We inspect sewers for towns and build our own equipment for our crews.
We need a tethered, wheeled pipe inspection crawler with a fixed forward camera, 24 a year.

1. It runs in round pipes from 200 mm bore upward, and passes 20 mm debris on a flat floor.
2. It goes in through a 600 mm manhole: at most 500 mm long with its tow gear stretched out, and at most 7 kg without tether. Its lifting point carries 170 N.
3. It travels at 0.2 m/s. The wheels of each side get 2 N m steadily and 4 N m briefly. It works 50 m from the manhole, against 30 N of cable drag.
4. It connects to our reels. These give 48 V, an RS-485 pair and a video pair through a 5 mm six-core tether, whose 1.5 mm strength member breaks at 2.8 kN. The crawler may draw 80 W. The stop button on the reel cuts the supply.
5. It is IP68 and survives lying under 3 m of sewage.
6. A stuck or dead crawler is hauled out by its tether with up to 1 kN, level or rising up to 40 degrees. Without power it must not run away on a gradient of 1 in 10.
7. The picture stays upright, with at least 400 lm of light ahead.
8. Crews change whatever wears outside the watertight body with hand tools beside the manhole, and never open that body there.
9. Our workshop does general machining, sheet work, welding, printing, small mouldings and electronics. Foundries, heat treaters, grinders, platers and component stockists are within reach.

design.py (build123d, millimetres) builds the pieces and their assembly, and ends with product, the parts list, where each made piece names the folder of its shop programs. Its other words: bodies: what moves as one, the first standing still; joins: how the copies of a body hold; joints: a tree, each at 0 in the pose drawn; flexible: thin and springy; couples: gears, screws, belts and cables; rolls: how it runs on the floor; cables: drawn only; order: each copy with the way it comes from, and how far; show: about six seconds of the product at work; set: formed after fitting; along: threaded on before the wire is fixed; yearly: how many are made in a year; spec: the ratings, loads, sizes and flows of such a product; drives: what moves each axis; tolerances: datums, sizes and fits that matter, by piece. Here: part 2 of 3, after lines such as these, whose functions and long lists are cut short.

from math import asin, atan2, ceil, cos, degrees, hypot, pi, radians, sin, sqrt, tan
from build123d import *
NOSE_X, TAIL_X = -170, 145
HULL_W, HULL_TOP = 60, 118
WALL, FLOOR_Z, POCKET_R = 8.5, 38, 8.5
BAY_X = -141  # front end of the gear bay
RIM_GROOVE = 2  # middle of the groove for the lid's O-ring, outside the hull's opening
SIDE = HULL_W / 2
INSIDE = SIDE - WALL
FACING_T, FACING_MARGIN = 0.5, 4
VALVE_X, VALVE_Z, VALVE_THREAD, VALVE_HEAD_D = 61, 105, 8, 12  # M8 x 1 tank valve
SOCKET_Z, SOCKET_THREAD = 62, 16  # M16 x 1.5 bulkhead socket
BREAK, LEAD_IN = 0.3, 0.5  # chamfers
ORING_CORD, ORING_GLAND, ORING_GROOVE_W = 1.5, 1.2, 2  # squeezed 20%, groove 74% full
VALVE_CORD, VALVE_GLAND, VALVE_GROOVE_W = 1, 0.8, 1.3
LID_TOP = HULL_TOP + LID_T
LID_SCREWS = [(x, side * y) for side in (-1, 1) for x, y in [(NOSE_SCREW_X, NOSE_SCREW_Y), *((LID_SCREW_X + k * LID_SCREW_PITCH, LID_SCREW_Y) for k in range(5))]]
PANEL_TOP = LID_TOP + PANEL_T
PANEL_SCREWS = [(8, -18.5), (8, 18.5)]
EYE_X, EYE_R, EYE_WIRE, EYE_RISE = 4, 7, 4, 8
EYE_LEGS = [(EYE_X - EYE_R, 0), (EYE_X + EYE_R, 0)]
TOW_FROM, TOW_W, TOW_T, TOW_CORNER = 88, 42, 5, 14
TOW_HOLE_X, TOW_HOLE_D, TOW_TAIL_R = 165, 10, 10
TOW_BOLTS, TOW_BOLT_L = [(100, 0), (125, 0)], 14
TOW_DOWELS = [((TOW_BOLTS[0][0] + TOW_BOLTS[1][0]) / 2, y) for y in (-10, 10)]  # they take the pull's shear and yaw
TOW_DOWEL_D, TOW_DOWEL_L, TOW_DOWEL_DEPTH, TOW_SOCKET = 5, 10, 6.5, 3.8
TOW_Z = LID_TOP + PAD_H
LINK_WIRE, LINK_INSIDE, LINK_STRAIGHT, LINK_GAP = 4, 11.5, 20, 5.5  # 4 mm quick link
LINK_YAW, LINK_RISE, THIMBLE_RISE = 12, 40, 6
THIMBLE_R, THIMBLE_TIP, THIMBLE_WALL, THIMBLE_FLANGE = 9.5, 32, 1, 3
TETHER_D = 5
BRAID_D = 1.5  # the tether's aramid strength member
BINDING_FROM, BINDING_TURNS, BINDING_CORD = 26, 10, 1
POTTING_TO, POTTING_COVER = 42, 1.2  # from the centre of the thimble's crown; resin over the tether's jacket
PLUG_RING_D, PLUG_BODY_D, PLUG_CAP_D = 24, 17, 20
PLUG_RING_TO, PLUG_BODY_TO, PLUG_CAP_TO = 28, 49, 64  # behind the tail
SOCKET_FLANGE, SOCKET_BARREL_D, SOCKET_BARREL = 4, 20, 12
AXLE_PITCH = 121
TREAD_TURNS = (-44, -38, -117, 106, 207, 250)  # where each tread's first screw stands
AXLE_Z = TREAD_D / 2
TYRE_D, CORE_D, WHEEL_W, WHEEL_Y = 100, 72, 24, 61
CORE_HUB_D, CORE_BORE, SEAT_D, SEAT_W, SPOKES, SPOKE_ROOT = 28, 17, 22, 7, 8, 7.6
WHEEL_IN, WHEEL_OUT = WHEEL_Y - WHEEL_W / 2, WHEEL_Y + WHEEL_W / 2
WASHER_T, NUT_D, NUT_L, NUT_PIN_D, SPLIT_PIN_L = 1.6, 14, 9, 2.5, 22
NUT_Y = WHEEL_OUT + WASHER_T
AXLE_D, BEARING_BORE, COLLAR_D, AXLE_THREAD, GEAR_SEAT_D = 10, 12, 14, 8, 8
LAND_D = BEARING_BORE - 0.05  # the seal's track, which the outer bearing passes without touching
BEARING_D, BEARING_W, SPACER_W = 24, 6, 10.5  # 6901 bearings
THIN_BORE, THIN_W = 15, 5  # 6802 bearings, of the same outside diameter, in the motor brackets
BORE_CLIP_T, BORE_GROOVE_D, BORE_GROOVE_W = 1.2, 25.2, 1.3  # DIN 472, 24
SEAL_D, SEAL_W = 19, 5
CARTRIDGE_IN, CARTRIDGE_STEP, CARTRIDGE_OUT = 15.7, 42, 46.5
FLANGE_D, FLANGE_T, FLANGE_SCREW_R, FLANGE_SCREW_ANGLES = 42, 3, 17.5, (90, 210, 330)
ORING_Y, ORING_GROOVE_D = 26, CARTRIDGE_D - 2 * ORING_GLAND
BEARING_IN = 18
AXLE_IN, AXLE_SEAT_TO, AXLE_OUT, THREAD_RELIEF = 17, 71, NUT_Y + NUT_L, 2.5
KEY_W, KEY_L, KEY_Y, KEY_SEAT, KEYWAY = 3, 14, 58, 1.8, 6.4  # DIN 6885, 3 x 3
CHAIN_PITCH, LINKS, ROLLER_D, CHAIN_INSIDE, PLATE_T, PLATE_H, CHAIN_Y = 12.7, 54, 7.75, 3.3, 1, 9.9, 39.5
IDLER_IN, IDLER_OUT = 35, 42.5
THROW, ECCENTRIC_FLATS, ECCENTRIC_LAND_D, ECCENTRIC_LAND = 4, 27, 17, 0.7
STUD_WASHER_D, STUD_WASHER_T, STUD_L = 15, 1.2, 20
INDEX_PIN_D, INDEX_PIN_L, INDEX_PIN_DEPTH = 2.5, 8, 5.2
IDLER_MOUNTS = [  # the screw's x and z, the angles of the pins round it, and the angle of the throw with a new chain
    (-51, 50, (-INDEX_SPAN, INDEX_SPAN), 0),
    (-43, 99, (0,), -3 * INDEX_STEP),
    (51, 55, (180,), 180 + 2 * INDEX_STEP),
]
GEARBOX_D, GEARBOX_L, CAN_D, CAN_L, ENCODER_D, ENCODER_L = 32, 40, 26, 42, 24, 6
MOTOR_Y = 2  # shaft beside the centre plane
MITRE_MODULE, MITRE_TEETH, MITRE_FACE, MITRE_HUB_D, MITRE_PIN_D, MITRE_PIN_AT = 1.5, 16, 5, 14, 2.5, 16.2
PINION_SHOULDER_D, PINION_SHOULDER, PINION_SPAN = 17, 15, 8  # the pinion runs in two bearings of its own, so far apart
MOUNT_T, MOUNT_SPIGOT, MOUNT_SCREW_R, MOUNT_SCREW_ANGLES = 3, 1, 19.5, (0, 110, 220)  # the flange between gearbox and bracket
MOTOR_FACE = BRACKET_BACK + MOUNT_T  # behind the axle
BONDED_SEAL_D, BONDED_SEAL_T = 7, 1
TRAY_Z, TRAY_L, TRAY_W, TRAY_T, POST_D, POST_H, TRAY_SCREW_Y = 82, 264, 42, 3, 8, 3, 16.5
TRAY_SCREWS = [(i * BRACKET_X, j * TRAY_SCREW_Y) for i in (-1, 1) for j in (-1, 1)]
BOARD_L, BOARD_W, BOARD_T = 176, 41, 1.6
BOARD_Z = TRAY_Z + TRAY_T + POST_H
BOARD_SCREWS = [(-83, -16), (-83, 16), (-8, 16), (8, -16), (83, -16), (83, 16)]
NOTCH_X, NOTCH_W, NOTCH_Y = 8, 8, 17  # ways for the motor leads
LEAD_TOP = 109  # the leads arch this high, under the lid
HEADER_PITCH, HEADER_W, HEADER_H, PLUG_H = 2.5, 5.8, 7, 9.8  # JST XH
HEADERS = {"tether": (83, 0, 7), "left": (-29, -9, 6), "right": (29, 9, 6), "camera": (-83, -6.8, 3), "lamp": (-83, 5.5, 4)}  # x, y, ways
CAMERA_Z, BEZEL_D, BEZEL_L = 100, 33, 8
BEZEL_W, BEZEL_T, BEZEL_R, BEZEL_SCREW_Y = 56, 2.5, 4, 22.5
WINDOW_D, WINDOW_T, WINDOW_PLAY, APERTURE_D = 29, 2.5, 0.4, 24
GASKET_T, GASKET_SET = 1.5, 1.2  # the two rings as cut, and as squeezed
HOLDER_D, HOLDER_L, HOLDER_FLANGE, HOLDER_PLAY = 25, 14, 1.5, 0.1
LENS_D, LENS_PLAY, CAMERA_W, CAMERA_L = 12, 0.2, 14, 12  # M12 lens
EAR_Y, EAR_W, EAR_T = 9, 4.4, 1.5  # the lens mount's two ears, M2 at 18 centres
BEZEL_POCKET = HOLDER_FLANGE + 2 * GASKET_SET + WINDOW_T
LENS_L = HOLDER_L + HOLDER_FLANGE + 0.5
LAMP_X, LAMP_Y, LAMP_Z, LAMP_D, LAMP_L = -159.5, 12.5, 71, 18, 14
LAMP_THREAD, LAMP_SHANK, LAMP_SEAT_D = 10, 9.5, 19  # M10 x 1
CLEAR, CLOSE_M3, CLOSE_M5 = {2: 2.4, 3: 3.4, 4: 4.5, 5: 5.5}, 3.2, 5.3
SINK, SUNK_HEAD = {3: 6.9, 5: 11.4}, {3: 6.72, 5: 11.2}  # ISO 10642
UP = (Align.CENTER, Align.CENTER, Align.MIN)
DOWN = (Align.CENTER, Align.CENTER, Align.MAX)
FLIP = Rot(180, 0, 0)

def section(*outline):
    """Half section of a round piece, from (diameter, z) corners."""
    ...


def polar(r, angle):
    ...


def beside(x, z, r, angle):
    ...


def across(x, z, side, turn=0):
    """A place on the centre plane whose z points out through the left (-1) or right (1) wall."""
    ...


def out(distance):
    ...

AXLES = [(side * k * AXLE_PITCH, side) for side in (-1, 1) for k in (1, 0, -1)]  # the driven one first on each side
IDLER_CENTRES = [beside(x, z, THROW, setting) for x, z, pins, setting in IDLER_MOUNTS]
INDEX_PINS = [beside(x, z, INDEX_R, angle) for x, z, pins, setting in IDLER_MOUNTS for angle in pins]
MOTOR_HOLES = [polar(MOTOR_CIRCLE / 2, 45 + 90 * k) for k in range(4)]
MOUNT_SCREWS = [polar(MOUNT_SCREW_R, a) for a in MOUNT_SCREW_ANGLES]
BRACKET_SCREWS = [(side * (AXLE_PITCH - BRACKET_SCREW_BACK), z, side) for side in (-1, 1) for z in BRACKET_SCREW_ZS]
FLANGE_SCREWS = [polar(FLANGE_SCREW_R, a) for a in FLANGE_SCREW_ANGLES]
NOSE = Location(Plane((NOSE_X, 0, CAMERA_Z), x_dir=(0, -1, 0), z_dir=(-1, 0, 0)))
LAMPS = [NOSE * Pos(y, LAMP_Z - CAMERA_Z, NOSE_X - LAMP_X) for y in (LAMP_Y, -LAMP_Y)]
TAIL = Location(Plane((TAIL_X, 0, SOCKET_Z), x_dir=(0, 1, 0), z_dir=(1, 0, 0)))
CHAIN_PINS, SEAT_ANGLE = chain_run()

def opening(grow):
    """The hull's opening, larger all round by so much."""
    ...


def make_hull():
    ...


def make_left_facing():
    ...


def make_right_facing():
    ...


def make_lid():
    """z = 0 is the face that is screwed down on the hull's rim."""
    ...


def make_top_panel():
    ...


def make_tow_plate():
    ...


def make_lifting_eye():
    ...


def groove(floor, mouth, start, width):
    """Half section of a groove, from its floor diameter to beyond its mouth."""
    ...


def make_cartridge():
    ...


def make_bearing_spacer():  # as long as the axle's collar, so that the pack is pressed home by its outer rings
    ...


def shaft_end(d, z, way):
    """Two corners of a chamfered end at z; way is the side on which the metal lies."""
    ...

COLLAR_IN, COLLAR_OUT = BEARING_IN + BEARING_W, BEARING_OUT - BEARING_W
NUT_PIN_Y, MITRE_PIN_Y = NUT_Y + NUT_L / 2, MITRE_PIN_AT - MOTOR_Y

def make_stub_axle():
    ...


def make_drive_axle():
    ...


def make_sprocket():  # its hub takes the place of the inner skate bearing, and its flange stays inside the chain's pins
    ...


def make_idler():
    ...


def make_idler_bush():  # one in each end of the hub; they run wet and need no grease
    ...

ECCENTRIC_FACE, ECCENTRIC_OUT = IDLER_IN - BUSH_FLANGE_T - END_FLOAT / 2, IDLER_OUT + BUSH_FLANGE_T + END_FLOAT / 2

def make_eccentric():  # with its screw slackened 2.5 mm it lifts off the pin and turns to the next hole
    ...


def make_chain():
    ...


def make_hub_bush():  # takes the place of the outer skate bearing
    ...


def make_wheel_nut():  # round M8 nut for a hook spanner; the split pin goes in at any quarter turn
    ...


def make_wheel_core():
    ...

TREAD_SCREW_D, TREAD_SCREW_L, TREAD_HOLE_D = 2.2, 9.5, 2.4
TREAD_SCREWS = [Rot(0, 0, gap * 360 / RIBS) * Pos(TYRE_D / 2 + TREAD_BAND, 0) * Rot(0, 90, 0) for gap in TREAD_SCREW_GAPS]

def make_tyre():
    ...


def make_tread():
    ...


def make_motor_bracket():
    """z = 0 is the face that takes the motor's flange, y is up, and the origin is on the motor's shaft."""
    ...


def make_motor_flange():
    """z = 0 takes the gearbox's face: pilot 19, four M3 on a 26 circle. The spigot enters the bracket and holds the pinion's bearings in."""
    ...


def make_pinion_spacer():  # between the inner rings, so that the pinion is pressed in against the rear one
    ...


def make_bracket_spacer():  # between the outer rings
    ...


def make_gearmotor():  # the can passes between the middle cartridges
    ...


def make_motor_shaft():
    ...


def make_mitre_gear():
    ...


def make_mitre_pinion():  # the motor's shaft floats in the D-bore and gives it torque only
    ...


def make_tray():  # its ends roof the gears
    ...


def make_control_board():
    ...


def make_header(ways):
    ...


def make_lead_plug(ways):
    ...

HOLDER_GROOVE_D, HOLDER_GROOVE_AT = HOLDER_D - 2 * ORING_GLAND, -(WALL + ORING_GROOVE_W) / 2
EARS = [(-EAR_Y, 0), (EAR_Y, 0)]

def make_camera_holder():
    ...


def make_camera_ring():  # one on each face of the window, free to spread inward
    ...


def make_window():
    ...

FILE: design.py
def make_bezel():
    with BuildPart() as bezel:
        with BuildSketch():
            RectangleRounded(BEZEL_W, BEZEL_D + 0.6, BEZEL_R)
        extrude(amount=BEZEL_T)
        Cylinder(BEZEL_D / 2, BEZEL_L, align=UP)
        Hole(APERTURE_D / 2)
        chamfer(bezel.edges().group_by(Axis.Z)[-1], LEAD_IN)
        Cylinder((WINDOW_D + WINDOW_PLAY) / 2, BEZEL_POCKET, align=UP, mode=Mode.SUBTRACT)
        with Locations((-BEZEL_SCREW_Y, 0), (BEZEL_SCREW_Y, 0)):
            Hole(CLEAR[4] / 2)
    return bezel.part


def make_camera():
    with BuildPart() as camera:
        Box(CAMERA_W, CAMERA_W, CAMERA_L, align=DOWN)
        with BuildSketch():
            SlotCenterToCenter(2 * EAR_Y, EAR_W)
            with Locations(*EARS):
                Circle(CLEAR[2] / 2, mode=Mode.SUBTRACT)
        extrude(amount=-EAR_T)
        Cylinder(LENS_D / 2, LENS_L - 1, align=UP)
        with Locations(out(LENS_L - 6)):
            Sphere(6, arc_size1=50, align=None)
    return camera.part


LAMP_LENS_D, LAMP_LENS_T, LAMP_LIP = 14, 3, 0.5  # a rolled lip holds the lens


def make_lamp():
    with BuildPart() as lamp:
        revolve(section((0, -LAMP_SHANK), (LAMP_THREAD, -LAMP_SHANK), (LAMP_THREAD, 0), (LAMP_D, 0), *shaft_end(LAMP_D, LAMP_L, -1), (0, LAMP_L)), Axis.Z)
        revolve(groove(LAMP_THREAD, LAMP_THREAD + 2 * ORING_GROOVE_W, 0, ORING_GLAND), Axis.Z, mode=Mode.SUBTRACT)
        with Locations(out(LAMP_L - LAMP_LIP)):
            Cylinder(LAMP_LENS_D / 2, LAMP_LENS_T, align=DOWN, mode=Mode.SUBTRACT)
        with Locations(out(LAMP_L)):
            Hole(LAMP_LENS_D / 2 - LAMP_LIP, LAMP_LIP)
            with GridLocations(LAMP_D, 1, 2, 1):  # spanner flats
                Box(2, LAMP_D, 4, align=DOWN, mode=Mode.SUBTRACT)
    return lamp.part


def make_lamp_lens():
    with BuildPart() as lens:
        Cylinder(LAMP_LENS_D / 2, LAMP_LENS_T, align=DOWN)
    return lens.part


def make_fill_valve():
    with BuildPart() as valve:
        revolve(section((0, -WALL - 3), (VALVE_THREAD, -WALL - 3), (VALVE_THREAD, 0), (VALVE_HEAD_D, 0), *shaft_end(VALVE_HEAD_D, 3.5, -1), (0, 3.5)), Axis.Z)
        revolve(groove(VALVE_THREAD, VALVE_THREAD + 2 * VALVE_GROOVE_W, 0, VALVE_GLAND), Axis.Z, mode=Mode.SUBTRACT)
        with BuildSketch(Plane.XY.offset(1)):
            RegularPolygon(5 / 2, 6, major_radius=False)
            Circle(0.8, mode=Mode.SUBTRACT)
        extrude(amount=3, mode=Mode.SUBTRACT)
    return valve.part


def make_socket():
    with BuildPart() as socket:
        with BuildSketch():
            RegularPolygon(11, 6, major_radius=False)
        extrude(amount=SOCKET_FLANGE)
        Cylinder(SOCKET_BARREL_D / 2, SOCKET_FLANGE + SOCKET_BARREL, align=UP)
        Cylinder(SOCKET_THREAD / 2, WALL + 1, align=DOWN)
        revolve(groove(SOCKET_THREAD, SOCKET_THREAD + 2 * ORING_GROOVE_W, 0, ORING_GLAND), Axis.Z, mode=Mode.SUBTRACT)
        with Locations(out(SOCKET_FLANGE + SOCKET_BARREL)):
            Hole(7, 8)
        with PolarLocations(4, 6):
            Cylinder(0.6, SOCKET_BARREL + 1, align=UP)
    return socket.part


def make_tether_plug():
    start, mouth = SOCKET_FLANGE + 1, SOCKET_FLANGE + SOCKET_BARREL
    with BuildPart() as plug:
        revolve(section((SOCKET_BARREL_D, start), (PLUG_RING_D, start), (PLUG_RING_D, PLUG_RING_TO - 2), (PLUG_BODY_D, PLUG_RING_TO + 2), (PLUG_BODY_D, PLUG_BODY_TO), (15, PLUG_BODY_TO), (15, PLUG_BODY_TO + 8), (TETHER_D, PLUG_BODY_TO + 8), (TETHER_D, PLUG_BODY_TO), (0, PLUG_BODY_TO), (0, mouth), (SOCKET_BARREL_D, mouth)), Axis.Z)
        with PolarLocations(PLUG_RING_D / 2 + 0.4, 12):
            Cylinder(1.3, PLUG_RING_TO, align=UP, mode=Mode.SUBTRACT)
    return plug.part


def make_plug_cap():
    length = PLUG_CAP_TO - PLUG_BODY_TO
    with BuildPart() as cap:
        Cylinder(PLUG_CAP_D / 2, length, align=UP)
        fillet(cap.edges().sort_by(Axis.Z)[-1], 6)
        with PolarLocations(PLUG_CAP_D / 2 + 2.4, 6):
            Cylinder(3, length, align=UP, mode=Mode.SUBTRACT)
        Cylinder(15 / 2, 9, align=UP, mode=Mode.SUBTRACT)
        Hole(TETHER_D / 2 + 0.2)
    return cap.part


# ======== Rigging

LINK_R = (LINK_INSIDE + LINK_WIRE) / 2
GROOVE_R = THIMBLE_R + THIMBLE_WALL + TETHER_D / 2  # centre of the thimble's groove
BRAID_R = THIMBLE_R + THIMBLE_WALL + BRAID_D / 2 - 0.1  # the braid lies on its floor
ROPE_R = GROOVE_R + BRAID_D - 0.15  # and the tether, which bears no pull here, on the braid
THIMBLE_SPREAD = degrees(asin(THIMBLE_R / THIMBLE_TIP))


def make_tow_link():
    with BuildPart() as link:
        with BuildLine(Plane.XZ) as path:
            jaw = (LINK_STRAIGHT - LINK_GAP) / 2
            Line((jaw, -LINK_R), (0, -LINK_R))
            ThreePointArc((0, -LINK_R), (-LINK_R, 0), (0, LINK_R))
            Line((0, LINK_R), (LINK_STRAIGHT, LINK_R))
            ThreePointArc((LINK_STRAIGHT, LINK_R), (LINK_STRAIGHT + LINK_R, 0), (LINK_STRAIGHT, -LINK_R))
            Line((LINK_STRAIGHT, -LINK_R), (LINK_STRAIGHT - jaw, -LINK_R))
        with BuildSketch(Plane.YZ.offset(jaw)), Locations((0, -LINK_R)):
            Circle(LINK_WIRE / 2)
        sweep(path=path.line)
    return link.part


def make_link_sleeve():
    with BuildPart() as sleeve:
        extrude(hex_socket(7, 0), 12.5 / 2, both=True)
        Hole(LINK_WIRE / 2)
    return sleeve.part


def thimble_leg(along, way, r=ROPE_R):
    """A point on one leg of the line that runs round the thimble at radius r, so far from the crown's arc."""
    u, v = beside(*polar(r, 90 - THIMBLE_SPREAD), along, -THIMBLE_SPREAD)
    return u, way * v


def leg_to(y, r=ROPE_R):
    """How far along its leg that line has closed to y from the middle."""
    return (thimble_leg(0, 1, r)[1] - y) / sin(radians(THIMBLE_SPREAD))


def strand_y(x):
    return (ROPE_R - x * sin(radians(THIMBLE_SPREAD))) / cos(radians(THIMBLE_SPREAD))


def round_thimble(r, leg):
    """A path round the crown with two legs, and the plane across its start."""
    with BuildLine() as path:
        Line(thimble_leg(leg, 1, r), thimble_leg(0, 1, r))
        ThreePointArc(thimble_leg(0, 1, r), (-r, 0), thimble_leg(0, -1, r))
        Line(thimble_leg(0, -1, r), thimble_leg(leg, -1, r))
    return path.line, Plane((*thimble_leg(leg, 1, r), 0), x_dir=(*polar(1, 90 - THIMBLE_SPREAD), 0), z_dir=(*polar(1, -THIMBLE_SPREAD), 0))


THIMBLE_LEG, THIMBLE_H = sqrt(THIMBLE_TIP**2 - THIMBLE_R**2) - 0.5, TETHER_D + 2 * THIMBLE_WALL
BINDING_TO, STRAND_Y = BINDING_FROM + BINDING_TURNS * BINDING_CORD, TETHER_D / 2 + 0.3  # the strands leave the potting side by side
STRAND_LEG = leg_to(STRAND_Y)
STRAND_BEND = 3 * TETHER_D * tan(radians(THIMBLE_SPREAD / 2))


def make_thimble():
    path, start = round_thimble(GROOVE_R, THIMBLE_LEG)
    with BuildPart() as thimble:
        with BuildSketch(start):
            for width, mode in ((THIMBLE_H, Mode.ADD), (TETHER_D + 0.2, Mode.SUBTRACT)):
                SlotCenterPoint((THIMBLE_H, 0), (0, 0), width, mode=mode)
            split(bisect_by=Plane.YZ.offset(THIMBLE_FLANGE), keep=Keep.BOTTOM)
        sweep(path=path)
    return thimble.part


def make_aramid_eye():
    """The strength member leaves the jacket through a slit at the thimble's tip, runs round the groove under the tether
    and is closed on itself by a locked splice, so that the whole pull goes to the thimble's crown"""
    meet = leg_to(BRAID_D / 2 + 0.05, BRAID_R)
    path, start = round_thimble(BRAID_R, meet)
    with BuildPart() as eye:
        with BuildSketch(start):
            Circle(BRAID_D / 2)
        sweep(path=path)
        with Locations((thimble_leg(meet, 1, BRAID_R)[0], 0)):
            Box(2 * BRAID_D, 2.2 * BRAID_D, 1.6 * BRAID_D)
    return eye.part


def throat(x, half, cover):
    """The section round both strands at x."""
    with BuildSketch(Plane.YZ.offset(x)) as outline:
        RectangleRounded(2 * (half + cover) + TETHER_D, THIMBLE_H + 2 * cover, 0.8 + cover)
    return outline.sketch


def make_binding():
    """A seizing that lays both strands of the tether into the thimble's legs."""
    with BuildPart() as seizing:
        for cord, mode in ((BINDING_CORD, Mode.ADD), (0, Mode.SUBTRACT)):
            loft([throat(x, strand_y(x), cord) for x in (BINDING_FROM, BINDING_TO)], mode=mode)
    return seizing.part


def make_potting():
    """Resin that is cast into the throat. It soaks splice and seizing, bonds to the jacket on both sides of the slit and seals it;
    its nose is the shoulder that keeps the turns from working off the taper"""
    with BuildPart() as resin:
        loft([throat(x, strand_y(x), 0) for x in (BINDING_FROM, BINDING_TO)])
        with BuildSketch(Plane.YZ.offset(POTTING_TO)) as nose:
            RectangleRounded(2 * (STRAND_Y + POTTING_COVER) + TETHER_D, TETHER_D + 2 * POTTING_COVER, TETHER_D / 2 + 1)
        loft([throat(BINDING_TO, strand_y(BINDING_TO), BINDING_CORD), nose.sketch])
        for way in (1, -1):
            with BuildLine() as strand:
                FilletPolyline(thimble_leg(0, way), thimble_leg(STRAND_LEG, way), (POTTING_TO + TETHER_D, way * STRAND_Y), radius=3 * TETHER_D)
            with BuildSketch(Plane((POTTING_TO + TETHER_D, way * STRAND_Y, 0), z_dir=(1, 0, 0))) as jacket:
                Circle(TETHER_D / 2)
            sweep(jacket.sketch, strand.line, mode=Mode.SUBTRACT)
        add([make_thimble(), make_aramid_eye()], mode=Mode.SUBTRACT)
    return resin.part


# ======== Standard parts


def hex_socket(across_flats, top):
    with BuildSketch(Plane.XY.offset(top)) as hexagon:
        RegularPolygon(across_flats / 2, 6, major_radius=False)
    return hexagon.sketch


def shank(d, length):
    return [(0, -length), (0.76 * d, -length), (d, 0.12 * d - length)]


def make_cap_screw(d, length):  # ISO 4762
    head, key = {2: (3.8, 1.5), 3: (5.5, 2.5)}[d]
    with BuildPart() as screw:
        revolve(section(*shank(d, length), (d, 0), (head, 0), (head, 0.9 * d), (head - 0.2 * d, d), (0, d)), Axis.Z)
        extrude(hex_socket(key, d), -d / 2, mode=Mode.SUBTRACT)
    return screw.part


def make_button_screw(d, length):  # ISO 7380
    head, high, key = 1.9 * d, 0.55 * d, {3: 2, 4: 2.5, 5: 3}[d]
    with BuildPart() as screw:
        with BuildSketch(Plane.XZ):
            with BuildLine():
                Polyline((0.22 * head, high), (0, high), *[(u / 2, z) for u, z in shank(d, length)], (d / 2, 0), (head / 2, 0), (head / 2, 0.15 * high))
                ThreePointArc((head / 2, 0.15 * high), (0.38 * head, 0.65 * high), (0.22 * head, high))
            make_face()
        revolve(axis=Axis.Z)
        extrude(hex_socket(key, high), -0.6 * high, mode=Mode.SUBTRACT)
    return screw.part


def make_sunk_screw(d, length):  # ISO 10642
    with BuildPart() as screw:
        revolve(section(*shank(d, length), (d, (d - SUNK_HEAD[d]) / 2), (SUNK_HEAD[d], 0), (0, 0)), Axis.Z)
        extrude(hex_socket({3: 2, 5: 3}[d], 0), -0.44 * d, mode=Mode.SUBTRACT)
    return screw.part


def make_tread_screw():
    with BuildPart() as screw:
        revolve(section((0, -TREAD_SCREW_L), (0.4, -TREAD_SCREW_L), (TREAD_SCREW_D, 1.8 - TREAD_SCREW_L), (TREAD_SCREW_D, 0), (4.2, 0), (4.2, 1.1), (2.8, 1.8), (0, 1.8)), Axis.Z)
        with Locations(out(1.8), out(1.8) * Rot(0, 0, 90)):
            Box(2.2, 0.5, 1, align=DOWN, mode=Mode.SUBTRACT)
    return screw.part


def make_nut(nylon=False):  # ISO 4032, ISO 10511, M4
    d, flats, high, locked = 4, 7, 3.2, 5
    with BuildPart() as nut:
        extrude(hex_socket(flats, 0), high)
        if nylon:
            Cylinder(0.46 * flats, locked, align=UP)
        Hole(d / 2)
    return nut.part


def make_ring(bore, outside, width):
    """A washer, a bearing ring, a bonded seal or a spring pin."""
    with BuildPart() as ring:
        Cylinder(outside / 2, width, align=UP)
        Hole(bore / 2)
    return ring.part


def make_insert():
    with BuildPart() as insert:
        Cylinder(4 / 2, 4, align=DOWN)
        Hole(3 / 2)
    return insert.part


def make_circlip(bore, outside, thickness):
    with BuildPart() as clip:
        add(make_ring(bore, outside, thickness))
        Box(outside, 2, thickness, align=(Align.MIN, Align.CENTER, Align.MIN), mode=Mode.SUBTRACT)
    return clip.part


def make_split_pin():  # ISO 1234, its legs opened under the nut
    wire, leg, spread = NUT_PIN_D - 0.1, SPLIT_PIN_L - NUT_D, 20
    with BuildPart() as pin:
        with Locations(out(wire / 4)):
            Cylinder(wire / 2, NUT_D + wire / 4, align=DOWN)
        with Locations(out(1.9) * Rot(0, 90, 0)):
            Torus(1.6, wire / 4 - 0.05)
        for way in (-1, 1):
            with BuildSketch(Plane.XY.offset(-NUT_D)) as half:
                Circle(wire / 2)
                split(bisect_by=Plane.XZ, keep=Keep.TOP if way > 0 else Keep.BOTTOM)
            extrude(half.sketch, leg, dir=(0, *polar(1, -90 - spread * way)))
    return pin.part


def make_dowel(d, length):  # ISO 2338
    with BuildPart() as dowel:
        Cylinder(d / 2, length, align=UP)
        chamfer(dowel.edges().filter_by(GeomType.CIRCLE), d / 10)
    return dowel.part


def make_key():
    with BuildPart() as key:
        with BuildSketch(Plane.YZ):
            SlotOverall(KEY_L, KEY_W, rotation=90)
        extrude(amount=KEY_W)
    return key.part


def make_shaft_seal():  # the main lip holds the hull's gas; the outer one and the greased maze keep the grit off it
    with BuildPart() as seal:
        revolve(section((SEAL_D, 0), (SEAL_D, SEAL_W), (LAND_D, SEAL_W), (LAND_D, SEAL_W - 0.5), (LAND_D + 1.2, 3), (LAND_D, 1.6), (LAND_D, 1), (LAND_D + 2.4, 1), (LAND_D + 3, 3.8), (SEAL_D - 2, 3.8), (SEAL_D - 2, 0)), Axis.Z)
    return seal.part


def make_o_ring(bore, cord=ORING_CORD):
    with BuildPart() as ring:
        Torus((bore + cord) / 2, cord / 2)
    return ring.part


def make_lid_o_ring():  # as it lies in its groove
    with BuildPart() as ring:
        with BuildSketch(Plane.YZ), Locations((INSIDE + RIM_GROOVE, 0)):
            Circle(ORING_CORD / 2)
        sweep(path=opening(RIM_GROOVE).wire())
    return ring.part


# ======== Places

SEATS = [across(x, AXLE_Z, side) for x, side in AXLES]
CARTRIDGES = [place * Rot(0, 0, 90 + 90 * side) for place, (x, side) in zip(SEATS, AXLES)]
WHEELS = [across(x, AXLE_Z, side, SEAT_ANGLE[x]) for x, side in AXLES]
TREADS = [across(x, AXLE_Z, side, turn) * out(WHEEL_Y) for (x, side), turn in zip(AXLES, TREAD_TURNS)]
DRIVEN, CARRIED = WHEELS[::3], [place for k, place in enumerate(WHEELS) if k % 3]
IDLER_SEATS = [(x, z, side) for side in (-1, 1) for x, z in IDLER_CENTRES]
IDLERS = [across(x, z, side, SEAT_ANGLE[x]) for x, z, side in IDLER_SEATS]
ECCENTRICS = [across(*centre, side, mount[-1]) for side in (-1, 1) for centre, mount in zip(IDLER_CENTRES, IDLER_MOUNTS)]
MOTORS = [Location(Plane((side * (AXLE_PITCH - MOTOR_FACE), -side * MOTOR_Y, AXLE_Z), x_dir=(0, side, 0), z_dir=(side, 0, 0))) for side in (-1, 1)]
BRACKETS = [place * out(MOUNT_T) for place in MOTORS]
PINION_TURNS = [SEAT_ANGLE[-AXLE_PITCH] + 180 / MITRE_TEETH, 180 - SEAT_ANGLE[AXLE_PITCH] + 180 / MITRE_TEETH]
SHAFTS = [place * Rot(0, 0, turn) for place, turn in zip(MOTORS, PINION_TURNS)]
PINIONS = [place * out(MOTOR_FACE) * Rot(180, 0, 0) for place in SHAFTS]
WINDOW = NOSE * out(HOLDER_FLANGE + GASKET_SET)
CAMERA = NOSE * out(-HOLDER_L)
VALVE = across(VALVE_X, VALVE_Z, -1) * out(SIDE)
SQUEEZE = (GASKET_T - GASKET_SET) / 2
BOARD_TOP = BOARD_Z + BOARD_T
LINK_EYE = Pos(TOW_HOLE_X, 0, TOW_Z + TOW_T / 2) * Rot(0, 0, LINK_YAW) * Pos((TOW_HOLE_D + sqrt(LINK_INSIDE**2 - TOW_T**2)) / 2 - 0.02, 0)
LINK = LINK_EYE * Rot(0, -LINK_RISE, 0)
THIMBLE = LINK * Pos(LINK_STRAIGHT, 0) * Rot(0, LINK_RISE - THIMBLE_RISE, 0) * Pos(LINK_INSIDE / 2 + THIMBLE_R - 0.02, 0)

if __name__ == "__main__":
    cartridge, spacer, sprocket, idler, eccentric = make_cartridge(), make_bearing_spacer(), make_sprocket(), make_idler(), make_eccentric()
    stub_axle, drive_axle, key, hub_bush, wheel_nut = make_stub_axle(), make_drive_axle(), make_key(), make_hub_bush(), make_wheel_nut()
    core, tyre, tread, tread_screw, chain = make_wheel_core(), make_tyre(), make_tread(), make_tread_screw(), make_chain()
    bracket, pinion_spacer, camera_ring, lamp, lamp_lens = make_motor_bracket(), make_pinion_spacer(), make_camera_ring(), make_lamp(), make_lamp_lens()
    motor_flange, bracket_spacer, idler_bush = make_motor_flange(), make_bracket_spacer(), make_idler_bush()
    gearmotor, motor_shaft, mitre_gear, mitre_pinion = make_gearmotor(), make_motor_shaft(), make_mitre_gear(), make_mitre_pinion()
    axle_inner, axle_outer = make_ring(BEARING_BORE, 15.8, BEARING_W), make_ring(16.2, BEARING_D, BEARING_W)
    thin_inner, thin_outer = make_ring(THIN_BORE, 17.9, THIN_W), make_ring(18.3, BEARING_D, THIN_W)
    bore_clip, index_pin = make_circlip(20.6, BORE_GROOVE_D, BORE_CLIP_T), make_dowel(INDEX_PIN_D, INDEX_PIN_L)
    shaft_seal, cartridge_ring, lamp_ring, tow_bolt = make_shaft_seal(), make_o_ring(26), make_o_ring(LAMP_THREAD), make_sunk_screw(5, TOW_BOLT_L)
    button_m3, button_m4 = {length: make_button_screw(3, length) for length in (6, 8)}, {length: make_button_screw(4, length) for length in (8, 16)}
    cap_m2, cap_m3, sunk_m3, button_m5 = make_cap_screw(2, 5), make_cap_screw(3, 8), make_sunk_screw(3, 8), make_button_screw(5, STUD_L)
    washer_m4, stud_washer, washer_m8 = make_ring(4.3, 9, 0.8), make_ring(CLOSE_M5, STUD_WASHER_D, STUD_WASHER_T), make_ring(8.4, 16, WASHER_T)
    nut, locknut, insert, bonded_seal = make_nut(), make_nut(nylon=True), make_insert(), make_ring(4, BONDED_SEAL_D, BONDED_SEAL_T)
    tow_dowel, nut_pin, gear_pin = make_dowel(TOW_DOWEL_D, TOW_DOWEL_L), make_split_pin(), make_ring(1.5, MITRE_PIN_D, MITRE_HUB_D)
    headers, plugs = {ways: make_header(ways) for ways in (3, 4, 6, 7)}, {ways: make_lead_plug(ways) for ways in (3, 4, 6, 7)}
    on_board = lambda ways: [Pos(x, y, BOARD_TOP) for x, y, n in HEADERS.values() if n == ways]
    BEARINGS, PINION_BEARINGS = (BEARING_IN, COLLAR_OUT), (PINION_SHOULDER, PINION_SHOULDER + PINION_SPAN)

    assembly = Compound(children=[
        Location() * make_hull(),  # Hull-1
        across(0, 0, -1) * out(SIDE) * make_left_facing(),  # Left facing-1
        across(0, 0, -1) * out(-SIDE - FACING_T) * make_right_facing(),  # Right facing-1
        out(HULL_TOP) * make_lid(),  # Lid-1
        out(HULL_TOP - ORING_GLAND / 2) * make_lid_o_ring(),  # Lid O-ring-1
        *[Pos(x, y, LID_TOP) * button_m3[8] for x, y in LID_SCREWS],  # Lid screw
        out(LID_TOP) * make_top_panel(),  # Top panel-1
        *[Pos(x, y, PANEL_TOP) * button_m3[8] for x, y in PANEL_SCREWS],  # Panel screw
        Pos(EYE_X, 0, PANEL_TOP + EYE_RISE) * make_lifting_eye(),  # Lifting eye-1
        *[Pos(x, y, z) * washer_m4 for z in (PANEL_TOP, LID_TOP - 0.8) for x, y in EYE_LEGS],  # Eye washer
        *[Pos(x, y, PANEL_TOP + 0.8) * nut for x, y in EYE_LEGS],  # Eye nut
        *[Pos(x, y, LID_TOP - 0.8) * FLIP * locknut for x, y in EYE_LEGS],  # Eye locknut
        out(TOW_Z) * make_tow_plate(),  # Tow plate-1
        *[Pos(x, y, TOW_Z - TOW_DOWEL_DEPTH) * tow_dowel for x, y in TOW_DOWELS],  # Tow dowel
        *[Pos(x, y, TOW_Z + TOW_T - (SINK[5] - SUNK_HEAD[5]) / 2) * tow_bolt for x, y in TOW_BOLTS],  # Tow bolt
        LINK * make_tow_link(),  # Tow link-1
        LINK * Pos(LINK_STRAIGHT / 2, 0, -LINK_R) * Rot(0, 90, 0) * make_link_sleeve(),  # Link sleeve-1
        THIMBLE * make_thimble(),  # Thimble-1
        THIMBLE * make_aramid_eye(),  # Aramid eye-1
        THIMBLE * make_binding(),  # Binding-1
        THIMBLE * make_potting(),  # Potting-1
        TAIL * make_socket(),  # Socket-1
        TAIL * out(ORING_GLAND / 2) * make_o_ring(SOCKET_THREAD),  # Socket O-ring-1
        TAIL * make_tether_plug(),  # Tether plug-1
        TAIL * out(PLUG_BODY_TO) * make_plug_cap(),  # Plug cap-1
        VALVE * make_fill_valve(),  # Fill valve-1
        VALVE * out(VALVE_GLAND / 2) * make_o_ring(VALVE_THREAD, VALVE_CORD),  # Valve O-ring-1
        NOSE * make_camera_holder(),  # Camera holder-1
        NOSE * out(HOLDER_GROOVE_AT + ORING_GROOVE_W / 2) * make_o_ring(22),  # Holder O-ring-1
        CAMERA * make_camera(),  # Camera-1
        *[CAMERA * Pos(u, v, -EAR_T) * FLIP * cap_m2 for u, v in EARS],  # Camera screw
        *[WINDOW * out(z - SQUEEZE) * camera_ring for z in (-GASKET_SET, WINDOW_T)],  # Camera ring
        WINDOW * make_window(),  # Window-1
        NOSE * make_bezel(),  # Bezel-1
        *[NOSE * Pos(y, 0, BEZEL_T) * button_m4[8] for y in (-BEZEL_SCREW_Y, BEZEL_SCREW_Y)],  # Bezel screw
        *[place * lamp for place in LAMPS],  # Lamp
        *[place * out(LAMP_L - LAMP_LIP) * lamp_lens for place in LAMPS],  # Lamp lens
        *[place * out(ORING_GLAND / 2) * lamp_ring for place in LAMPS],  # Lamp O-ring
        *[place * cartridge for place in CARTRIDGES],  # Cartridge
        *[place * Pos(u, v, SIDE + FLANGE_T) * button_m3[8] for place in CARTRIDGES for u, v in FLANGE_SCREWS],  # Cartridge screw
        *[place * out(ORING_Y) * cartridge_ring for place in SEATS],  # Cartridge O-ring
        *[place * out(y) * axle_outer for place in SEATS for y in BEARINGS],  # Axle bearing outer
        *[place * out(y) * axle_inner for place in SEATS for y in BEARINGS],  # Axle bearing inner
        *[place * out(COLLAR_IN) * spacer for place in SEATS],  # Bearing spacer
        *[place * out(BEARING_IN - BORE_CLIP_T) * bore_clip for place in SEATS],  # Cartridge circlip
        *[place * out(CARTRIDGE_OUT - SEAL_W) * shaft_seal for place in SEATS],  # Shaft seal
        *[place * drive_axle for place in DRIVEN],  # Drive axle
        *[place * stub_axle for place in CARRIED],  # Stub axle

        *[place * Pos(AXLE_D / 2 - KEY_SEAT, 0, KEY_Y) * key for place in WHEELS],  # Key
        *[place * sprocket for place in WHEELS],  # Sprocket
        *[place * out(WHEEL_Y) * core for place in WHEELS],  # Wheel core
        *[place * tyre for place in TREADS],  # Tyre
        *[place * tread for place in TREADS],  # Tread
        *[place * spot * tread_screw for place in TREADS for spot in TREAD_SCREWS],  # Tread screw
        *[place * out(WHEEL_OUT - SEAT_W) * hub_bush for place in WHEELS],  # Hub bush
        *[place * out(WHEEL_OUT) * washer_m8 for place in WHEELS],  # Wheel washer
        *[place * out(NUT_Y) * wheel_nut for place in WHEELS],  # Wheel nut
        *[place * Pos(NUT_D / 2, 0, NUT_PIN_Y) * Rot(0, 90, 0) * nut_pin for place in WHEELS],  # Nut pin
        *[across(0, 0, -1) * out(-side * CHAIN_Y) * chain for side in (-1, 1)],  # Chain
        *[place * eccentric for place in ECCENTRICS],  # Eccentric
        *[across(x, z, side) * out(SIDE - INDEX_PIN_DEPTH) * index_pin for side in (-1, 1) for x, z in INDEX_PINS],  # Index pin
        *[place * idler for place in IDLERS],  # Idler
        *[place * end * idler_bush for place in IDLERS for end in (out(IDLER_IN) * FLIP, out(IDLER_OUT))],  # Idler bush
        *[place * Pos(-THROW, 0, ECCENTRIC_OUT) * stud_washer for place in ECCENTRICS],  # Idler washer
        *[place * Pos(-THROW, 0, ECCENTRIC_OUT + STUD_WASHER_T) * button_m5 for place in ECCENTRICS],  # Idler screw
        *[place * out(-MOTOR_Y) * mitre_gear for place in DRIVEN],  # Mitre gear
        *[place * Pos(-MITRE_HUB_D / 2, 0, MITRE_PIN_Y) * Rot(0, 90, 0) * gear_pin for place in DRIVEN],  # Gear pin
        *[place * gearmotor for place in MOTORS],  # Gearmotor
        *[place * motor_shaft for place in SHAFTS],  # Motor shaft
        *[place * mitre_pinion for place in PINIONS],  # Mitre pinion
        *[place * out(z) * thin_inner for place in PINIONS for z in PINION_BEARINGS],  # Pinion bearing inner
        *[place * out(z) * thin_outer for place in PINIONS for z in PINION_BEARINGS],  # Pinion bearing outer
        *[place * out(PINION_SHOULDER + THIN_W) * pinion_spacer for place in PINIONS],  # Pinion spacer
        *[place * out(PINION_SHOULDER + THIN_W) * bracket_spacer for place in PINIONS],  # Bracket spacer
        *[place * bracket for place in BRACKETS],  # Motor bracket
        *[place * motor_flange for place in MOTORS],  # Motor flange
        *[place * Pos(u, v, MOUNT_T - (SINK[3] - SUNK_HEAD[3]) / 2) * sunk_m3 for place in MOTORS for u, v in MOTOR_HOLES],  # Motor screw
        *[place * Pos(u, v) * FLIP * cap_m3 for place in MOTORS for u, v in MOUNT_SCREWS],  # Flange screw
        *[across(x, z, side) * out(SIDE) * bonded_seal for x, z, side in BRACKET_SCREWS],  # Bonded seal
        *[across(x, z, side) * out(SIDE + BONDED_SEAL_T) * button_m4[16] for x, z, side in BRACKET_SCREWS],  # Bracket screw
        out(TRAY_Z) * make_tray(),  # Tray-1
        *[Pos(x, y, TRAY_Z + TRAY_T) * cap_m3 for x, y in TRAY_SCREWS],  # Tray screw
        *[Pos(x, y, BOARD_Z) * insert for x, y in BOARD_SCREWS],  # Tray insert
        out(BOARD_Z) * make_control_board(),  # Control board-1
        *[Pos(x, y, BOARD_TOP) * button_m3[6] for x, y in BOARD_SCREWS],  # Board screw
        *[place * headers[7] for place in on_board(7)],  # Inlet header
        *[place * plugs[7] for place in on_board(7)],  # Inlet plug
        *[place * headers[6] for place in on_board(6)],  # Six-way header
        *[place * plugs[6] for place in on_board(6)],  # Six-way plug
        *[place * headers[3] for place in on_board(3)],  # Camera header
        *[place * plugs[3] for place in on_board(3)],  # Camera plug
        *[place * headers[4] for place in on_board(4)],  # Lamp header
        *[place * plugs[4] for place in on_board(4)],  # Lamp plug
    ])


def each(name, count, first=1):
    return [f"{name}-{k}" for k in range(first, first + count)]


def put(copies, way=None, travel=30, **more):
    return {"put": [copies] if isinstance(copies, str) else copies, **({"from": list(way), "travel": travel} if way else {}), **more}


def made(folder, material, finish, **more):
    return {"folder": folder, "material": material, "finish": finish, **more}


def stainless(name, grade="stainless steel 304"):
    return {"bought": name, "finish": "stainless steel", "material": grade}


def nitrile(name):
    return {"bought": name, "finish": "black rubber", "material": "rubber NBR"}


def thread(male, d, pitch, start, end):
    return {"male": male, "d": d, "pitch": pitch, "from": list(start), "to": list(end)}


def point(place, *local):
    return list((place * Pos(*local)).position)


def heading(place, *local):
    return list((place * Pos(*local)).position - place.position)


def lead(d, finish, *stations):
    return {"d": d, "finish": finish, "through": [["hull", list(at), list(way)] for at, way in stations]}


ALUMINIUM, STAINLESS, CARBON = "aluminium 6061-T6", "stainless steel 303", "#1b2238 plastic"
SPRING, SHAFT_STEEL = "stainless spring steel 301", "stainless steel 420"
RACE = "stainless steel 420"
ABOVE, BELOW, AHEAD, ASTERN = (0, 0, 1), (0, 0, -1), (-1, 0, 0), (1, 0, 0)
WHEEL_NAMES = ["left front wheel", "left middle wheel", "left rear wheel", "right rear wheel", "right middle wheel", "right front wheel"]
WHEEL_JOINTS = ["left drive", *WHEEL_NAMES[1:3], "right drive", *WHEEL_NAMES[4:]]
AXLE_COPIES = ["Drive axle-1", "Stub axle-1", "Stub axle-2", "Drive axle-2", "Stub axle-3", "Stub axle-4"]
HANDS = [(1, -1, "left"), (2, 1, "right")]
IDLER_NAMES = [f"{hand} {name}" for n, side, hand in HANDS for name in ("front guide", "idler", "rear guide")]
# 35 mN m an ampere, less 0.06 A of friction, x 139 x 0.7 in the gearbox x 0.95 in the mitre pair: 2 N m at 0.7 A and 39 rpm, 4 N m at the 1.3 A limit
GEARMOTOR = "planetary gear motor 32 mm, three steel stages 139:1 for 6 N m continuous and 7.5 N m momentary, coreless DC motor 26 mm 24 V 22 W, with Hall encoder"
SKATE_WHEEL = "inline skate wheel 110 x 24, supplied with its crown ground to 100 and four pilot holes"
LAMP = "sealed LED bolt lamp M10 x 1, 12 V 3 W, 250 lm, IP68"
TETHER_PLUG = "circular cable plug, 6-pin, IP68, 125 V 5 A"
PLUG_KINDS = [("Inlet", 7, 1), ("Six-way", 6, 2), ("Camera", 3, 1), ("Lamp", 4, 1)]  # name, ways, copies
BOARD_HEADERS, BOARD_PLUGS = ([copy for name, ways, count in PLUG_KINDS for copy in each(f"{name} {part}", count)] for part in ("header", "plug"))


def drive_gear(k):
    """The gear on axle k and its pin, if it has one."""
    return [f"Mitre gear-{k // 3 + 1}", f"Gear pin-{k // 3 + 1}"] * (k % 3 == 1)


def bearing(name, n):
    return [f"{name} bearing outer-{n}", f"{name} bearing inner-{n}"]


def bearing_joins(name, n, housing, shaft):
    return [[ring, seat, "press"] for ring, seat in zip(bearing(name, n), (housing, shaft))]


def wheel_body(k):
    singles = ("Key", "Sprocket", "Wheel core", "Tyre", "Tread", "Hub bush", "Wheel washer", "Wheel nut", "Nut pin")
    return [AXLE_COPIES[k - 1], *drive_gear(k), *[f"{name}-{k}" for name in singles], *each("Axle bearing inner", 2, 2 * k - 1), *each("Tread screw", 4, 4 * k - 3)]


def wheel_joins(k):
    return [
        *[join for n in (2 * k - 1, 2 * k) for join in bearing_joins("Axle", n, f"Cartridge-{k}", AXLE_COPIES[k - 1])],
        [f"Shaft seal-{k}", f"Cartridge-{k}", "press"],
        [f"Tread-{k}", f"Tyre-{k}", "glue"],
    ]


def cartridge_steps(k):
    side = AXLES[k - 1][1]
    outward, inward = (0, side, 0), (0, -side, 0)
    pack = [put(AXLE_COPIES[k - 1]), put(bearing("Axle", 2 * k), outward, 55), put(f"Bearing spacer-{k}", inward), put(bearing("Axle", 2 * k - 1), inward)]
    steps = [put(f"Cartridge-{k}"), put(f"@axle {k}", inward, 75), put(f"Cartridge circlip-{k}", inward), put(f"Shaft seal-{k}", outward, 50), put(f"Cartridge O-ring-{k}", inward, 20)]
    steps += [put(copy, way, 20) for copy, way in zip(drive_gear(k), (inward, heading(WHEELS[k - 1], 1, 0, 0)))]
    return [{"group": f"axle {k}", "steps": pack}, {"group": f"cartridge {k}", "steps": steps}, put(f"@cartridge {k}", outward, 40), put(each("Cartridge screw", 3, 3 * k - 2), outward, 15)]


def motor_steps(n, side):
    """The motor is lowered; the driven cartridge then brings its gear into mesh, and the bracket is screwed to the wall."""
    forward, back, outward = (side, 0, 0), (-side, 0, 0), (0, side, 0)
    motor = [put([f"Gearmotor-{n}", f"Motor shaft-{n}"]), put(f"Motor flange-{n}", forward), put(each("Motor screw", 4, 4 * n - 3), forward)]
    steps = [
        put(f"Motor bracket-{n}"), *[put(copies, back) for copies in (bearing("Pinion", 2 * n - 1), f"Pinion spacer-{n}", f"Bracket spacer-{n}", bearing("Pinion", 2 * n))],
        put(f"Mitre pinion-{n}", forward), put(f"@motor {n}", back), put(each("Flange screw", 3, 3 * n - 2), back, 50),
    ]
    return [
        {"group": f"motor {n}", "steps": motor}, {"group": f"drive {n}", "steps": steps}, put(f"@drive {n}", ABOVE, 90),
        *cartridge_steps(3 * n - 2), *[put(each(name, 2, 2 * n - 1), outward, 20) for name in ("Bonded seal", "Bracket screw")],
    ]


def idler_steps(k):
    side = IDLER_SEATS[k - 1][2]
    outward = (0, side, 0)
    steps = [put(f"Idler-{k}"), put(f"Idler bush-{2 * k - 1}", (0, -side, 0)), put(f"Idler bush-{2 * k}", outward)]
    return [{"group": f"idler {k}", "steps": steps}, *[put(copy, outward, 40) for copy in (f"Eccentric-{k}", f"@idler {k}", f"Idler washer-{k}", f"Idler screw-{k}")]]


def sprocket_steps(k):
    return [put(f"Key-{k}", heading(WHEELS[k - 1], 1, 0, 0), 15), put(f"Sprocket-{k}", (0, AXLES[k - 1][1], 0), 60)]


def wheel_steps(k):
    outward = (0, AXLES[k - 1][1], 0)
    screws = [put(screw, heading(TREADS[k - 1] * spot, 0, 0, 1), 15) for screw, spot in zip(each("Tread screw", 4, 4 * k - 3), TREAD_SCREWS)]
    return [
        {"group": f"wheel {k}", "steps": [put([f"Wheel core-{k}", f"Tyre-{k}"]), put(f"Tread-{k}", outward), *screws]},
        put(f"@wheel {k}", outward, 50),
        *[put(f"{name}-{k}", outward) for name in ("Hub bush", "Wheel washer", "Wheel nut")],
        put(f"Nut pin-{k}", heading(WHEELS[k - 1], 1, 0, 0), 25),
    ]


def plug_top(name, aside=0):
    x, y, ways = HEADERS[name]
    return (x, y + aside, BOARD_TOP + PLUG_H), BELOW


def motor_lead(side, name):
    """From the encoder's cap, up through the notches in tray and board, and over into the header."""
    u, v = polar(ENCODER_D / 2, 50)
    start = (side * (AXLE_PITCH - MOTOR_FACE - GEARBOX_L - CAN_L - ENCODER_L / 2), side * (u - MOTOR_Y), AXLE_Z + v)
    return lead(3, "red plastic", (start, (0, side * u, v)), ((side * NOTCH_X, side * NOTCH_Y, TRAY_Z + TRAY_T), ABOVE), ((side * NOTCH_X, side * NOTCH_Y, BOARD_TOP + PLUG_H), ABOVE), ((side * 18.5, side * 13, LEAD_TOP), (side * 21, -side * 8, 0)), plug_top(name))


def lamp_lead(place, side):
    """From the lamp's shank, up ahead of the tray, and over into the header."""
    return lead(2.2, "black plastic", (point(place, 0, 0, -LAMP_SHANK), ASTERN), ((BAY_X, side * LAMP_Y, LAMP_Z + 9), ABOVE), ((BAY_X, side * LAMP_Y, CAMERA_Z), ABOVE), ((BAY_X + 9, side * LAMP_Y, LEAD_TOP), ASTERN), ((-92, HEADERS["lamp"][1] + side * HEADER_PITCH, LEAD_TOP), ASTERN), plug_top("lamp", side * HEADER_PITCH))


def strand(way):
    """The tether's stations on one side of the thimble, from the crown out through the potting, with their headings; the strand at -1 runs inward."""
    leg, level = (*polar(way, -way * THIMBLE_SPREAD), 0), (way, 0, 0)
    stations = [*[(thimble_leg(along, way), leg) for along in (0, STRAND_LEG - STRAND_BEND)], ((POTTING_TO, way * STRAND_Y), level)]
    return [(point(THIMBLE, *at, 0), heading(THIMBLE, *toward)) for at, toward in stations][::way]


CAMERA_BACK = NOSE_X + HOLDER_L + CAMERA_L

product = {
    "name": "Six-wheel pipe inspection crawler",
    "yearly": 24,
    "pieces": {
        "Hull": made("hull", ALUMINIUM, "aluminium"),
        "Left facing": made("left_facing", "PET", CARBON),  # the facings are self-adhesive
        "Right facing": made("right_facing", "PET", CARBON),
        "Lid": made("lid", ALUMINIUM, "aluminium"),
        "Top panel": made("top_panel", "phenolic laminate", "#252e4a plastic"),
        "Tow plate": made("tow_plate", "aluminium 7075-T6", "aluminium"),
        "Lifting eye": made("lifting_eye", "stainless steel 304", "stainless steel"),
        "Cartridge": made("cartridge", ALUMINIUM, "black anodised aluminium"),
        "Bearing spacer": made("bearing_spacer", ALUMINIUM, "aluminium"),
        "Drive axle": made("drive_axle", SHAFT_STEEL, "stainless steel", threads=[thread(True, AXLE_THREAD, 1.25, (0, 0, AXLE_OUT), (0, 0, AXLE_SEAT_TO + THREAD_RELIEF))]),
        "Stub axle": made("stub_axle", SHAFT_STEEL, "stainless steel", threads=[thread(True, AXLE_THREAD, 1.25, (0, 0, AXLE_OUT), (0, 0, AXLE_SEAT_TO + THREAD_RELIEF))]),
        "Sprocket": made("sprocket", STAINLESS, "blackened steel"),
        "Idler": made("idler", STAINLESS, "blackened steel"),
        "Eccentric": made("eccentric", STAINLESS, "blackened steel"),
        "Hub bush": made("hub_bush", ALUMINIUM, "aluminium"),
        "Wheel nut": made("wheel_nut", STAINLESS, "stainless steel", threads=[thread(False, AXLE_THREAD, 1.25, (0, 0, 0), (0, 0, NUT_L))]),
        "Tread": made("tread", "rubber CR", "#23232b rubber"),  # silicon carbide grit is moulded into the ribs' faces and outer edges
        "Motor bracket": made("motor_bracket", ALUMINIUM, "aluminium"),
        "Motor flange": made("motor_flange", ALUMINIUM, "aluminium"),
        "Bracket spacer": made("bracket_spacer", ALUMINIUM, "aluminium"),
        "Pinion spacer": made("pinion_spacer", STAINLESS, "stainless steel"),
        "Tray": made("tray", "PA12", "white plastic"),
        "Control board": made("control_board", "FR4", "green plastic"),
        "Camera holder": made("camera_holder", ALUMINIUM, "black anodised aluminium"),
        "Camera ring": made("camera_ring", "rubber NBR", "black rubber"),
        "Bezel": made("bezel", ALUMINIUM, "#1b2650 paint"),
        "Window": {"bought": "flat mineral watch glass 29 x 2.5", "finish": "clear", "material": "glass", "grams": 4},
        "Wheel core": {"bought": SKATE_WHEEL, "finish": "#11131c plastic", "material": "PA6-GF30", "grams": 52},
        "Tyre": {"bought": SKATE_WHEEL, "finish": "#e6dfbd plastic", "material": "TPU", "grams": 100},
        "Chain": {"bought": "roller chain 1/2 x 1/8, ISO 606 no. 081, 54 links, with joining link", "finish": "#55555f paint", "material": "stainless steel 304", "grams": 223},
        "Gearmotor": {"bought": GEARMOTOR, "finish": "zinc steel", "material": "steel C45", "grams": 335, "threads": [thread(False, 3, 0.5, (u, v, 0), (u, v, -6)) for u, v in MOTOR_HOLES]},
        "Motor shaft": {"bought": GEARMOTOR, "finish": "steel", "material": "steel C45", "grams": 10},
        # Stock gears; their supplier turns the hubs down and finishes bores and cross holes
        "Mitre gear": {"bought": "mitre gear module 1.5, 16 teeth, hardened, bore 8", "finish": "blackened steel", "material": "steel C45", "grams": 17},
        "Mitre pinion": {"bought": "mitre gear module 1.5, 16 teeth, hardened, hub 15 m5, D-bore 8", "finish": "blackened steel", "material": "steel C45", "grams": 25},
        "Camera": {"bought": "board camera 12 V 1 W, M12 wide-angle lens in a mount with two ears", "finish": "black plastic", "material": "ABS", "grams": 9},
        "Lamp": {"bought": LAMP, "finish": "aluminium", "material": ALUMINIUM, "grams": 11, "threads": [thread(True, LAMP_THREAD, 1, (0, 0, 0), (0, 0, -LAMP_SHANK))]},
        "Lamp lens": {"bought": LAMP, "finish": "clear", "material": "glass", "grams": 1},
        "Socket": {"bought": "circular bulkhead socket M16 x 1.5, 6-pin, IP68, 125 V 5 A", "finish": "#14204a plastic", "material": "PA6-GF30", "grams": 14, "threads": [thread(True, SOCKET_THREAD, 1.5, (0, 0, 0), (0, 0, -WALL - 1)), thread(True, SOCKET_BARREL_D, 1, (0, 0, SOCKET_FLANGE), (0, 0, SOCKET_FLANGE + SOCKET_BARREL))]},
        "Tether plug": {"bought": TETHER_PLUG, "finish": "#14286e plastic", "material": "PA6-GF30", "grams": 22, "threads": [thread(False, SOCKET_BARREL_D, 1, (0, 0, SOCKET_FLANGE + 1), (0, 0, SOCKET_FLANGE + SOCKET_BARREL))]},
        "Plug cap": {"bought": TETHER_PLUG, "finish": "#0f62e0 plastic", "material": "PA6-GF30", "grams": 4},
        "Fill valve": {"bought": "flush tank valve M8 x 1, nickel-plated brass", "finish": "chrome", "material": "brass C360", "grams": 6, "threads": [thread(True, VALVE_THREAD, 1, (0, 0, 0), (0, 0, -WALL - 3))]},
        "Tow link": {**stainless("quick link 4 mm, working load 280 kg"), "grams": 9},
        "Link sleeve": {**stainless("quick link 4 mm, working load 280 kg"), "grams": 3},
        "Thimble": {**stainless("deep-groove rope thimble for 5 mm rope"), "grams": 13},
        "Aramid eye": {"bought": "braided aramid cord 1.5 mm, breaking at 2.8 kN: the strength member of the PUR tether", "finish": "black plastic", "material": "PA6", "grams": 0.2, "flexible": True},
        "Potting": {"bought": "two-part polyurethane cable-jointing resin, black, 2 ml", "finish": "black plastic", "material": "TPU", "grams": 1},
        "Binding": {"bought": "whipping cord 1 mm, 0.6 m", "finish": "black plastic", "material": "PA6", "grams": 0.5, "flexible": True},
        "Axle bearing inner": stainless("BEARING 6901", RACE),  # clearance C3, for the press fit
        "Axle bearing outer": stainless("BEARING 6901", RACE),
        "Idler bush": {"bought": "flanged polymer plain bearing 15 x 17 x 4.5, flange 23 x 1, for use under water", "finish": "black plastic", "material": "acetal (POM)", "grams": 0.6},
        "Pinion bearing inner": stainless("BEARING 6802", RACE),
        "Pinion bearing outer": stainless("BEARING 6802", RACE),
        "Shaft seal": {**nitrile("radial shaft seal 12 x 19 x 5, double lip"), "grams": 1.5},
        "Cartridge O-ring": nitrile("ORING 26x1.5"),
        "Holder O-ring": nitrile("ORING 22x1.5"),
        "Lamp O-ring": nitrile("ORING 10x1.5"),
        "Socket O-ring": nitrile("ORING 16x1.5"),
        "Valve O-ring": nitrile("ORING 8x1"),
        "Lid O-ring": {**nitrile("O-ring 215 x 1.5"), "grams": 1.5},
        "Bonded seal": {**stainless("bonded seal M4, 7 x 1, with NBR lip"), "grams": 0.2},
        "Cartridge circlip": {**stainless("lugless retaining ring for the groove of DIN 472 24 x 1.2", SPRING), "flexible": True},
        "Key": stainless("parallel key DIN 6885 3 x 3 x 14"),
        "Nut pin": {**stainless("split pin ISO 1234 2.5 x 22"), "set": True},  # its legs are opened after fitting
        "Gear pin": stainless("spring pin ISO 8752 2.5 x 14", SPRING),
        "Index pin": stainless("ISO2338 2.5x8"),
        "Tow dowel": stainless("ISO2338 5x10"),
        "Lid screw": stainless("ISO7380 M3x8"),
        "Panel screw": stainless("ISO7380 M3x8"),
        "Board screw": stainless("ISO7380 M3x6"),
        "Cartridge screw": stainless("ISO7380 M3x8"),
        "Bezel screw": stainless("ISO7380 M4x8"),
        "Idler screw": stainless("ISO7380 M5x20"),
        "Motor screw": stainless("ISO10642 M3x8"),
        "Flange screw": stainless("ISO4762 M3x8"),
        "Bracket screw": stainless("ISO7380 M4x16"),
        "Camera screw": stainless("ISO4762 M2x5"),
        "Tray screw": stainless("ISO4762 M3x8"),
        "Tow bolt": stainless("ISO10642 M5x14"),
        "Tread screw": stainless("TAPPING 2.2x9.5"),
        "Eye washer": stainless("ISO7089 M4"),
        "Idler washer": stainless("large washer ISO 7093 M5"),
        "Wheel washer": stainless("ISO7089 M8"),
        "Eye nut": stainless("ISO4032 M4"),
        "Eye locknut": stainless("ISO10511 M4"),
        "Tray insert": {"bought": "INSERT M3x4"},
        **{f"{name} {part}": {"bought": f"JST XH {part}, {ways}-way, 3 A", "finish": "white plastic", "material": "PA6", "grams": 0.15 * ways} for name, ways, count in PLUG_KINDS for part in ("header", "plug")},
    },
    "bodies": {
        "hull": ["Hull-1"],
        **{name: wheel_body(k) for k, name in enumerate(WHEEL_NAMES, 1)},
        **{f"{hand} motor shaft": [f"Motor shaft-{n}", f"Mitre pinion-{n}", f"Pinion spacer-{n}", *each("Pinion bearing inner", 2, 2 * n - 1)] for n, side, hand in HANDS},
        **{name: [f"Idler-{k}", *each("Idler bush", 2, 2 * k - 1)] for k, name in enumerate(IDLER_NAMES, 1)},
    },
    "joins": [
        *[[name, "Hull-1", "glue"] for name in ("Left facing-1", "Right facing-1")],
        ["Top panel-1", "Lid-1", "glue"],  # elastic adhesive; the two screws carry the eye's load
        *[join for k in range(1, 7) for join in wheel_joins(k)],
        *[[bush, f"Idler-{k}", "press"] for k in range(1, 7) for bush in each("Idler bush", 2, 2 * k - 1)],
        *[[pin, "Hull-1", "press"] for pin in each("Index pin", 2 * len(INDEX_PINS))],
        *[[dowel, "Lid-1", "press"] for dowel in each("Tow dowel", 2)],
        *[join for n in (1, 2) for k in (2 * n - 1, 2 * n) for join in bearing_joins("Pinion", k, f"Motor bracket-{n}", f"Mitre pinion-{n}")],
        *[[f"Gear pin-{n}", f"Mitre gear-{n}", "press"] for n in (1, 2)],
        *[[insert, "Tray-1", "press"] for insert in each("Tray insert", 6)],  # knurled and melted in
        *[join for header, plug in zip(BOARD_HEADERS, BOARD_PLUGS) for join in ([header, "Control board-1", "solder"], [plug, header, "press"])],  # the plugs have a friction lock
        ["Tow link-1", "Tow plate-1", "linked"],
        ["Thimble-1", "Tow link-1", "linked"],
        *[[cord, "Thimble-1", "tie"] for cord in ("Aramid eye-1", "Binding-1")],
        *[["Potting-1", copy, "glue"] for copy in ("Thimble-1", "Aramid eye-1", "Binding-1")],
    ],
    "joints": [
        *[{"name": joint, "type": "hinge", "on": "hull", "moves": body, "at": [x, side * WHEEL_Y, AXLE_Z], "axis": [0, -1, 0]} for joint, body, (x, side) in zip(WHEEL_JOINTS, WHEEL_NAMES, AXLES)],
        *[{"name": f"{hand} motor shaft", "type": "hinge", "on": "hull", "moves": f"{hand} motor shaft", "at": point(MOTORS[n - 1], 0, 0, 0), "axis": [1, 0, 0]} for n, side, hand in HANDS],
        *[{"name": name, "type": "hinge", "on": "hull", "moves": name, "at": [x, side * CHAIN_Y, z], "axis": [0, -1, 0]} for name, (x, z, side) in zip(IDLER_NAMES, IDLER_SEATS)],
    ],
    "couples": [
        *[{"follows": f"{hand} motor shaft", "drive": f"{hand} drive", "ratio": -1, "between": [f"Mitre pinion-{n}", f"Mitre gear-{n}"]} for n, side, hand in HANDS],
        *[{"follows": WHEEL_JOINTS[k - 1], "drive": f"{hand} drive", "between": [f"Sprocket-{k}", f"Sprocket-{3 * n - 2}"], "belt": f"Chain-{n}"} for n, side, hand in HANDS for k in (3 * n - 1, 3 * n)],
        *[{"follows": f"{hand} idler", "drive": f"{hand} drive", "between": [f"Idler-{3 * n - 1}", f"Sprocket-{3 * n - 2}"], "belt": f"Chain-{n}"} for n, side, hand in HANDS],
        *[{"follows": IDLER_NAMES[k - 1], "drive": f"{hand} drive", "between": [f"Idler-{k}", f"Sprocket-{3 * n - 2}"], "belt": f"Chain-{n}", "crossed": True} for n, side, hand in HANDS for k in (3 * n - 2, 3 * n)],
    ],
    "drives": [{"joint": f"{hand} drive", "by": [f"Gearmotor-{n}", f"Motor shaft-{n}"], "rated": 2, "peak": 4, "speed": 210} for n, side, hand in HANDS],
    "rolls": {"along": [-1, 0, 0], "wheels": [[joint, f"Tread-{k}"] for k, joint in enumerate(WHEEL_JOINTS, 1)], "driven_by": "left drive"},  # each side has its own drive, and it steers by skidding
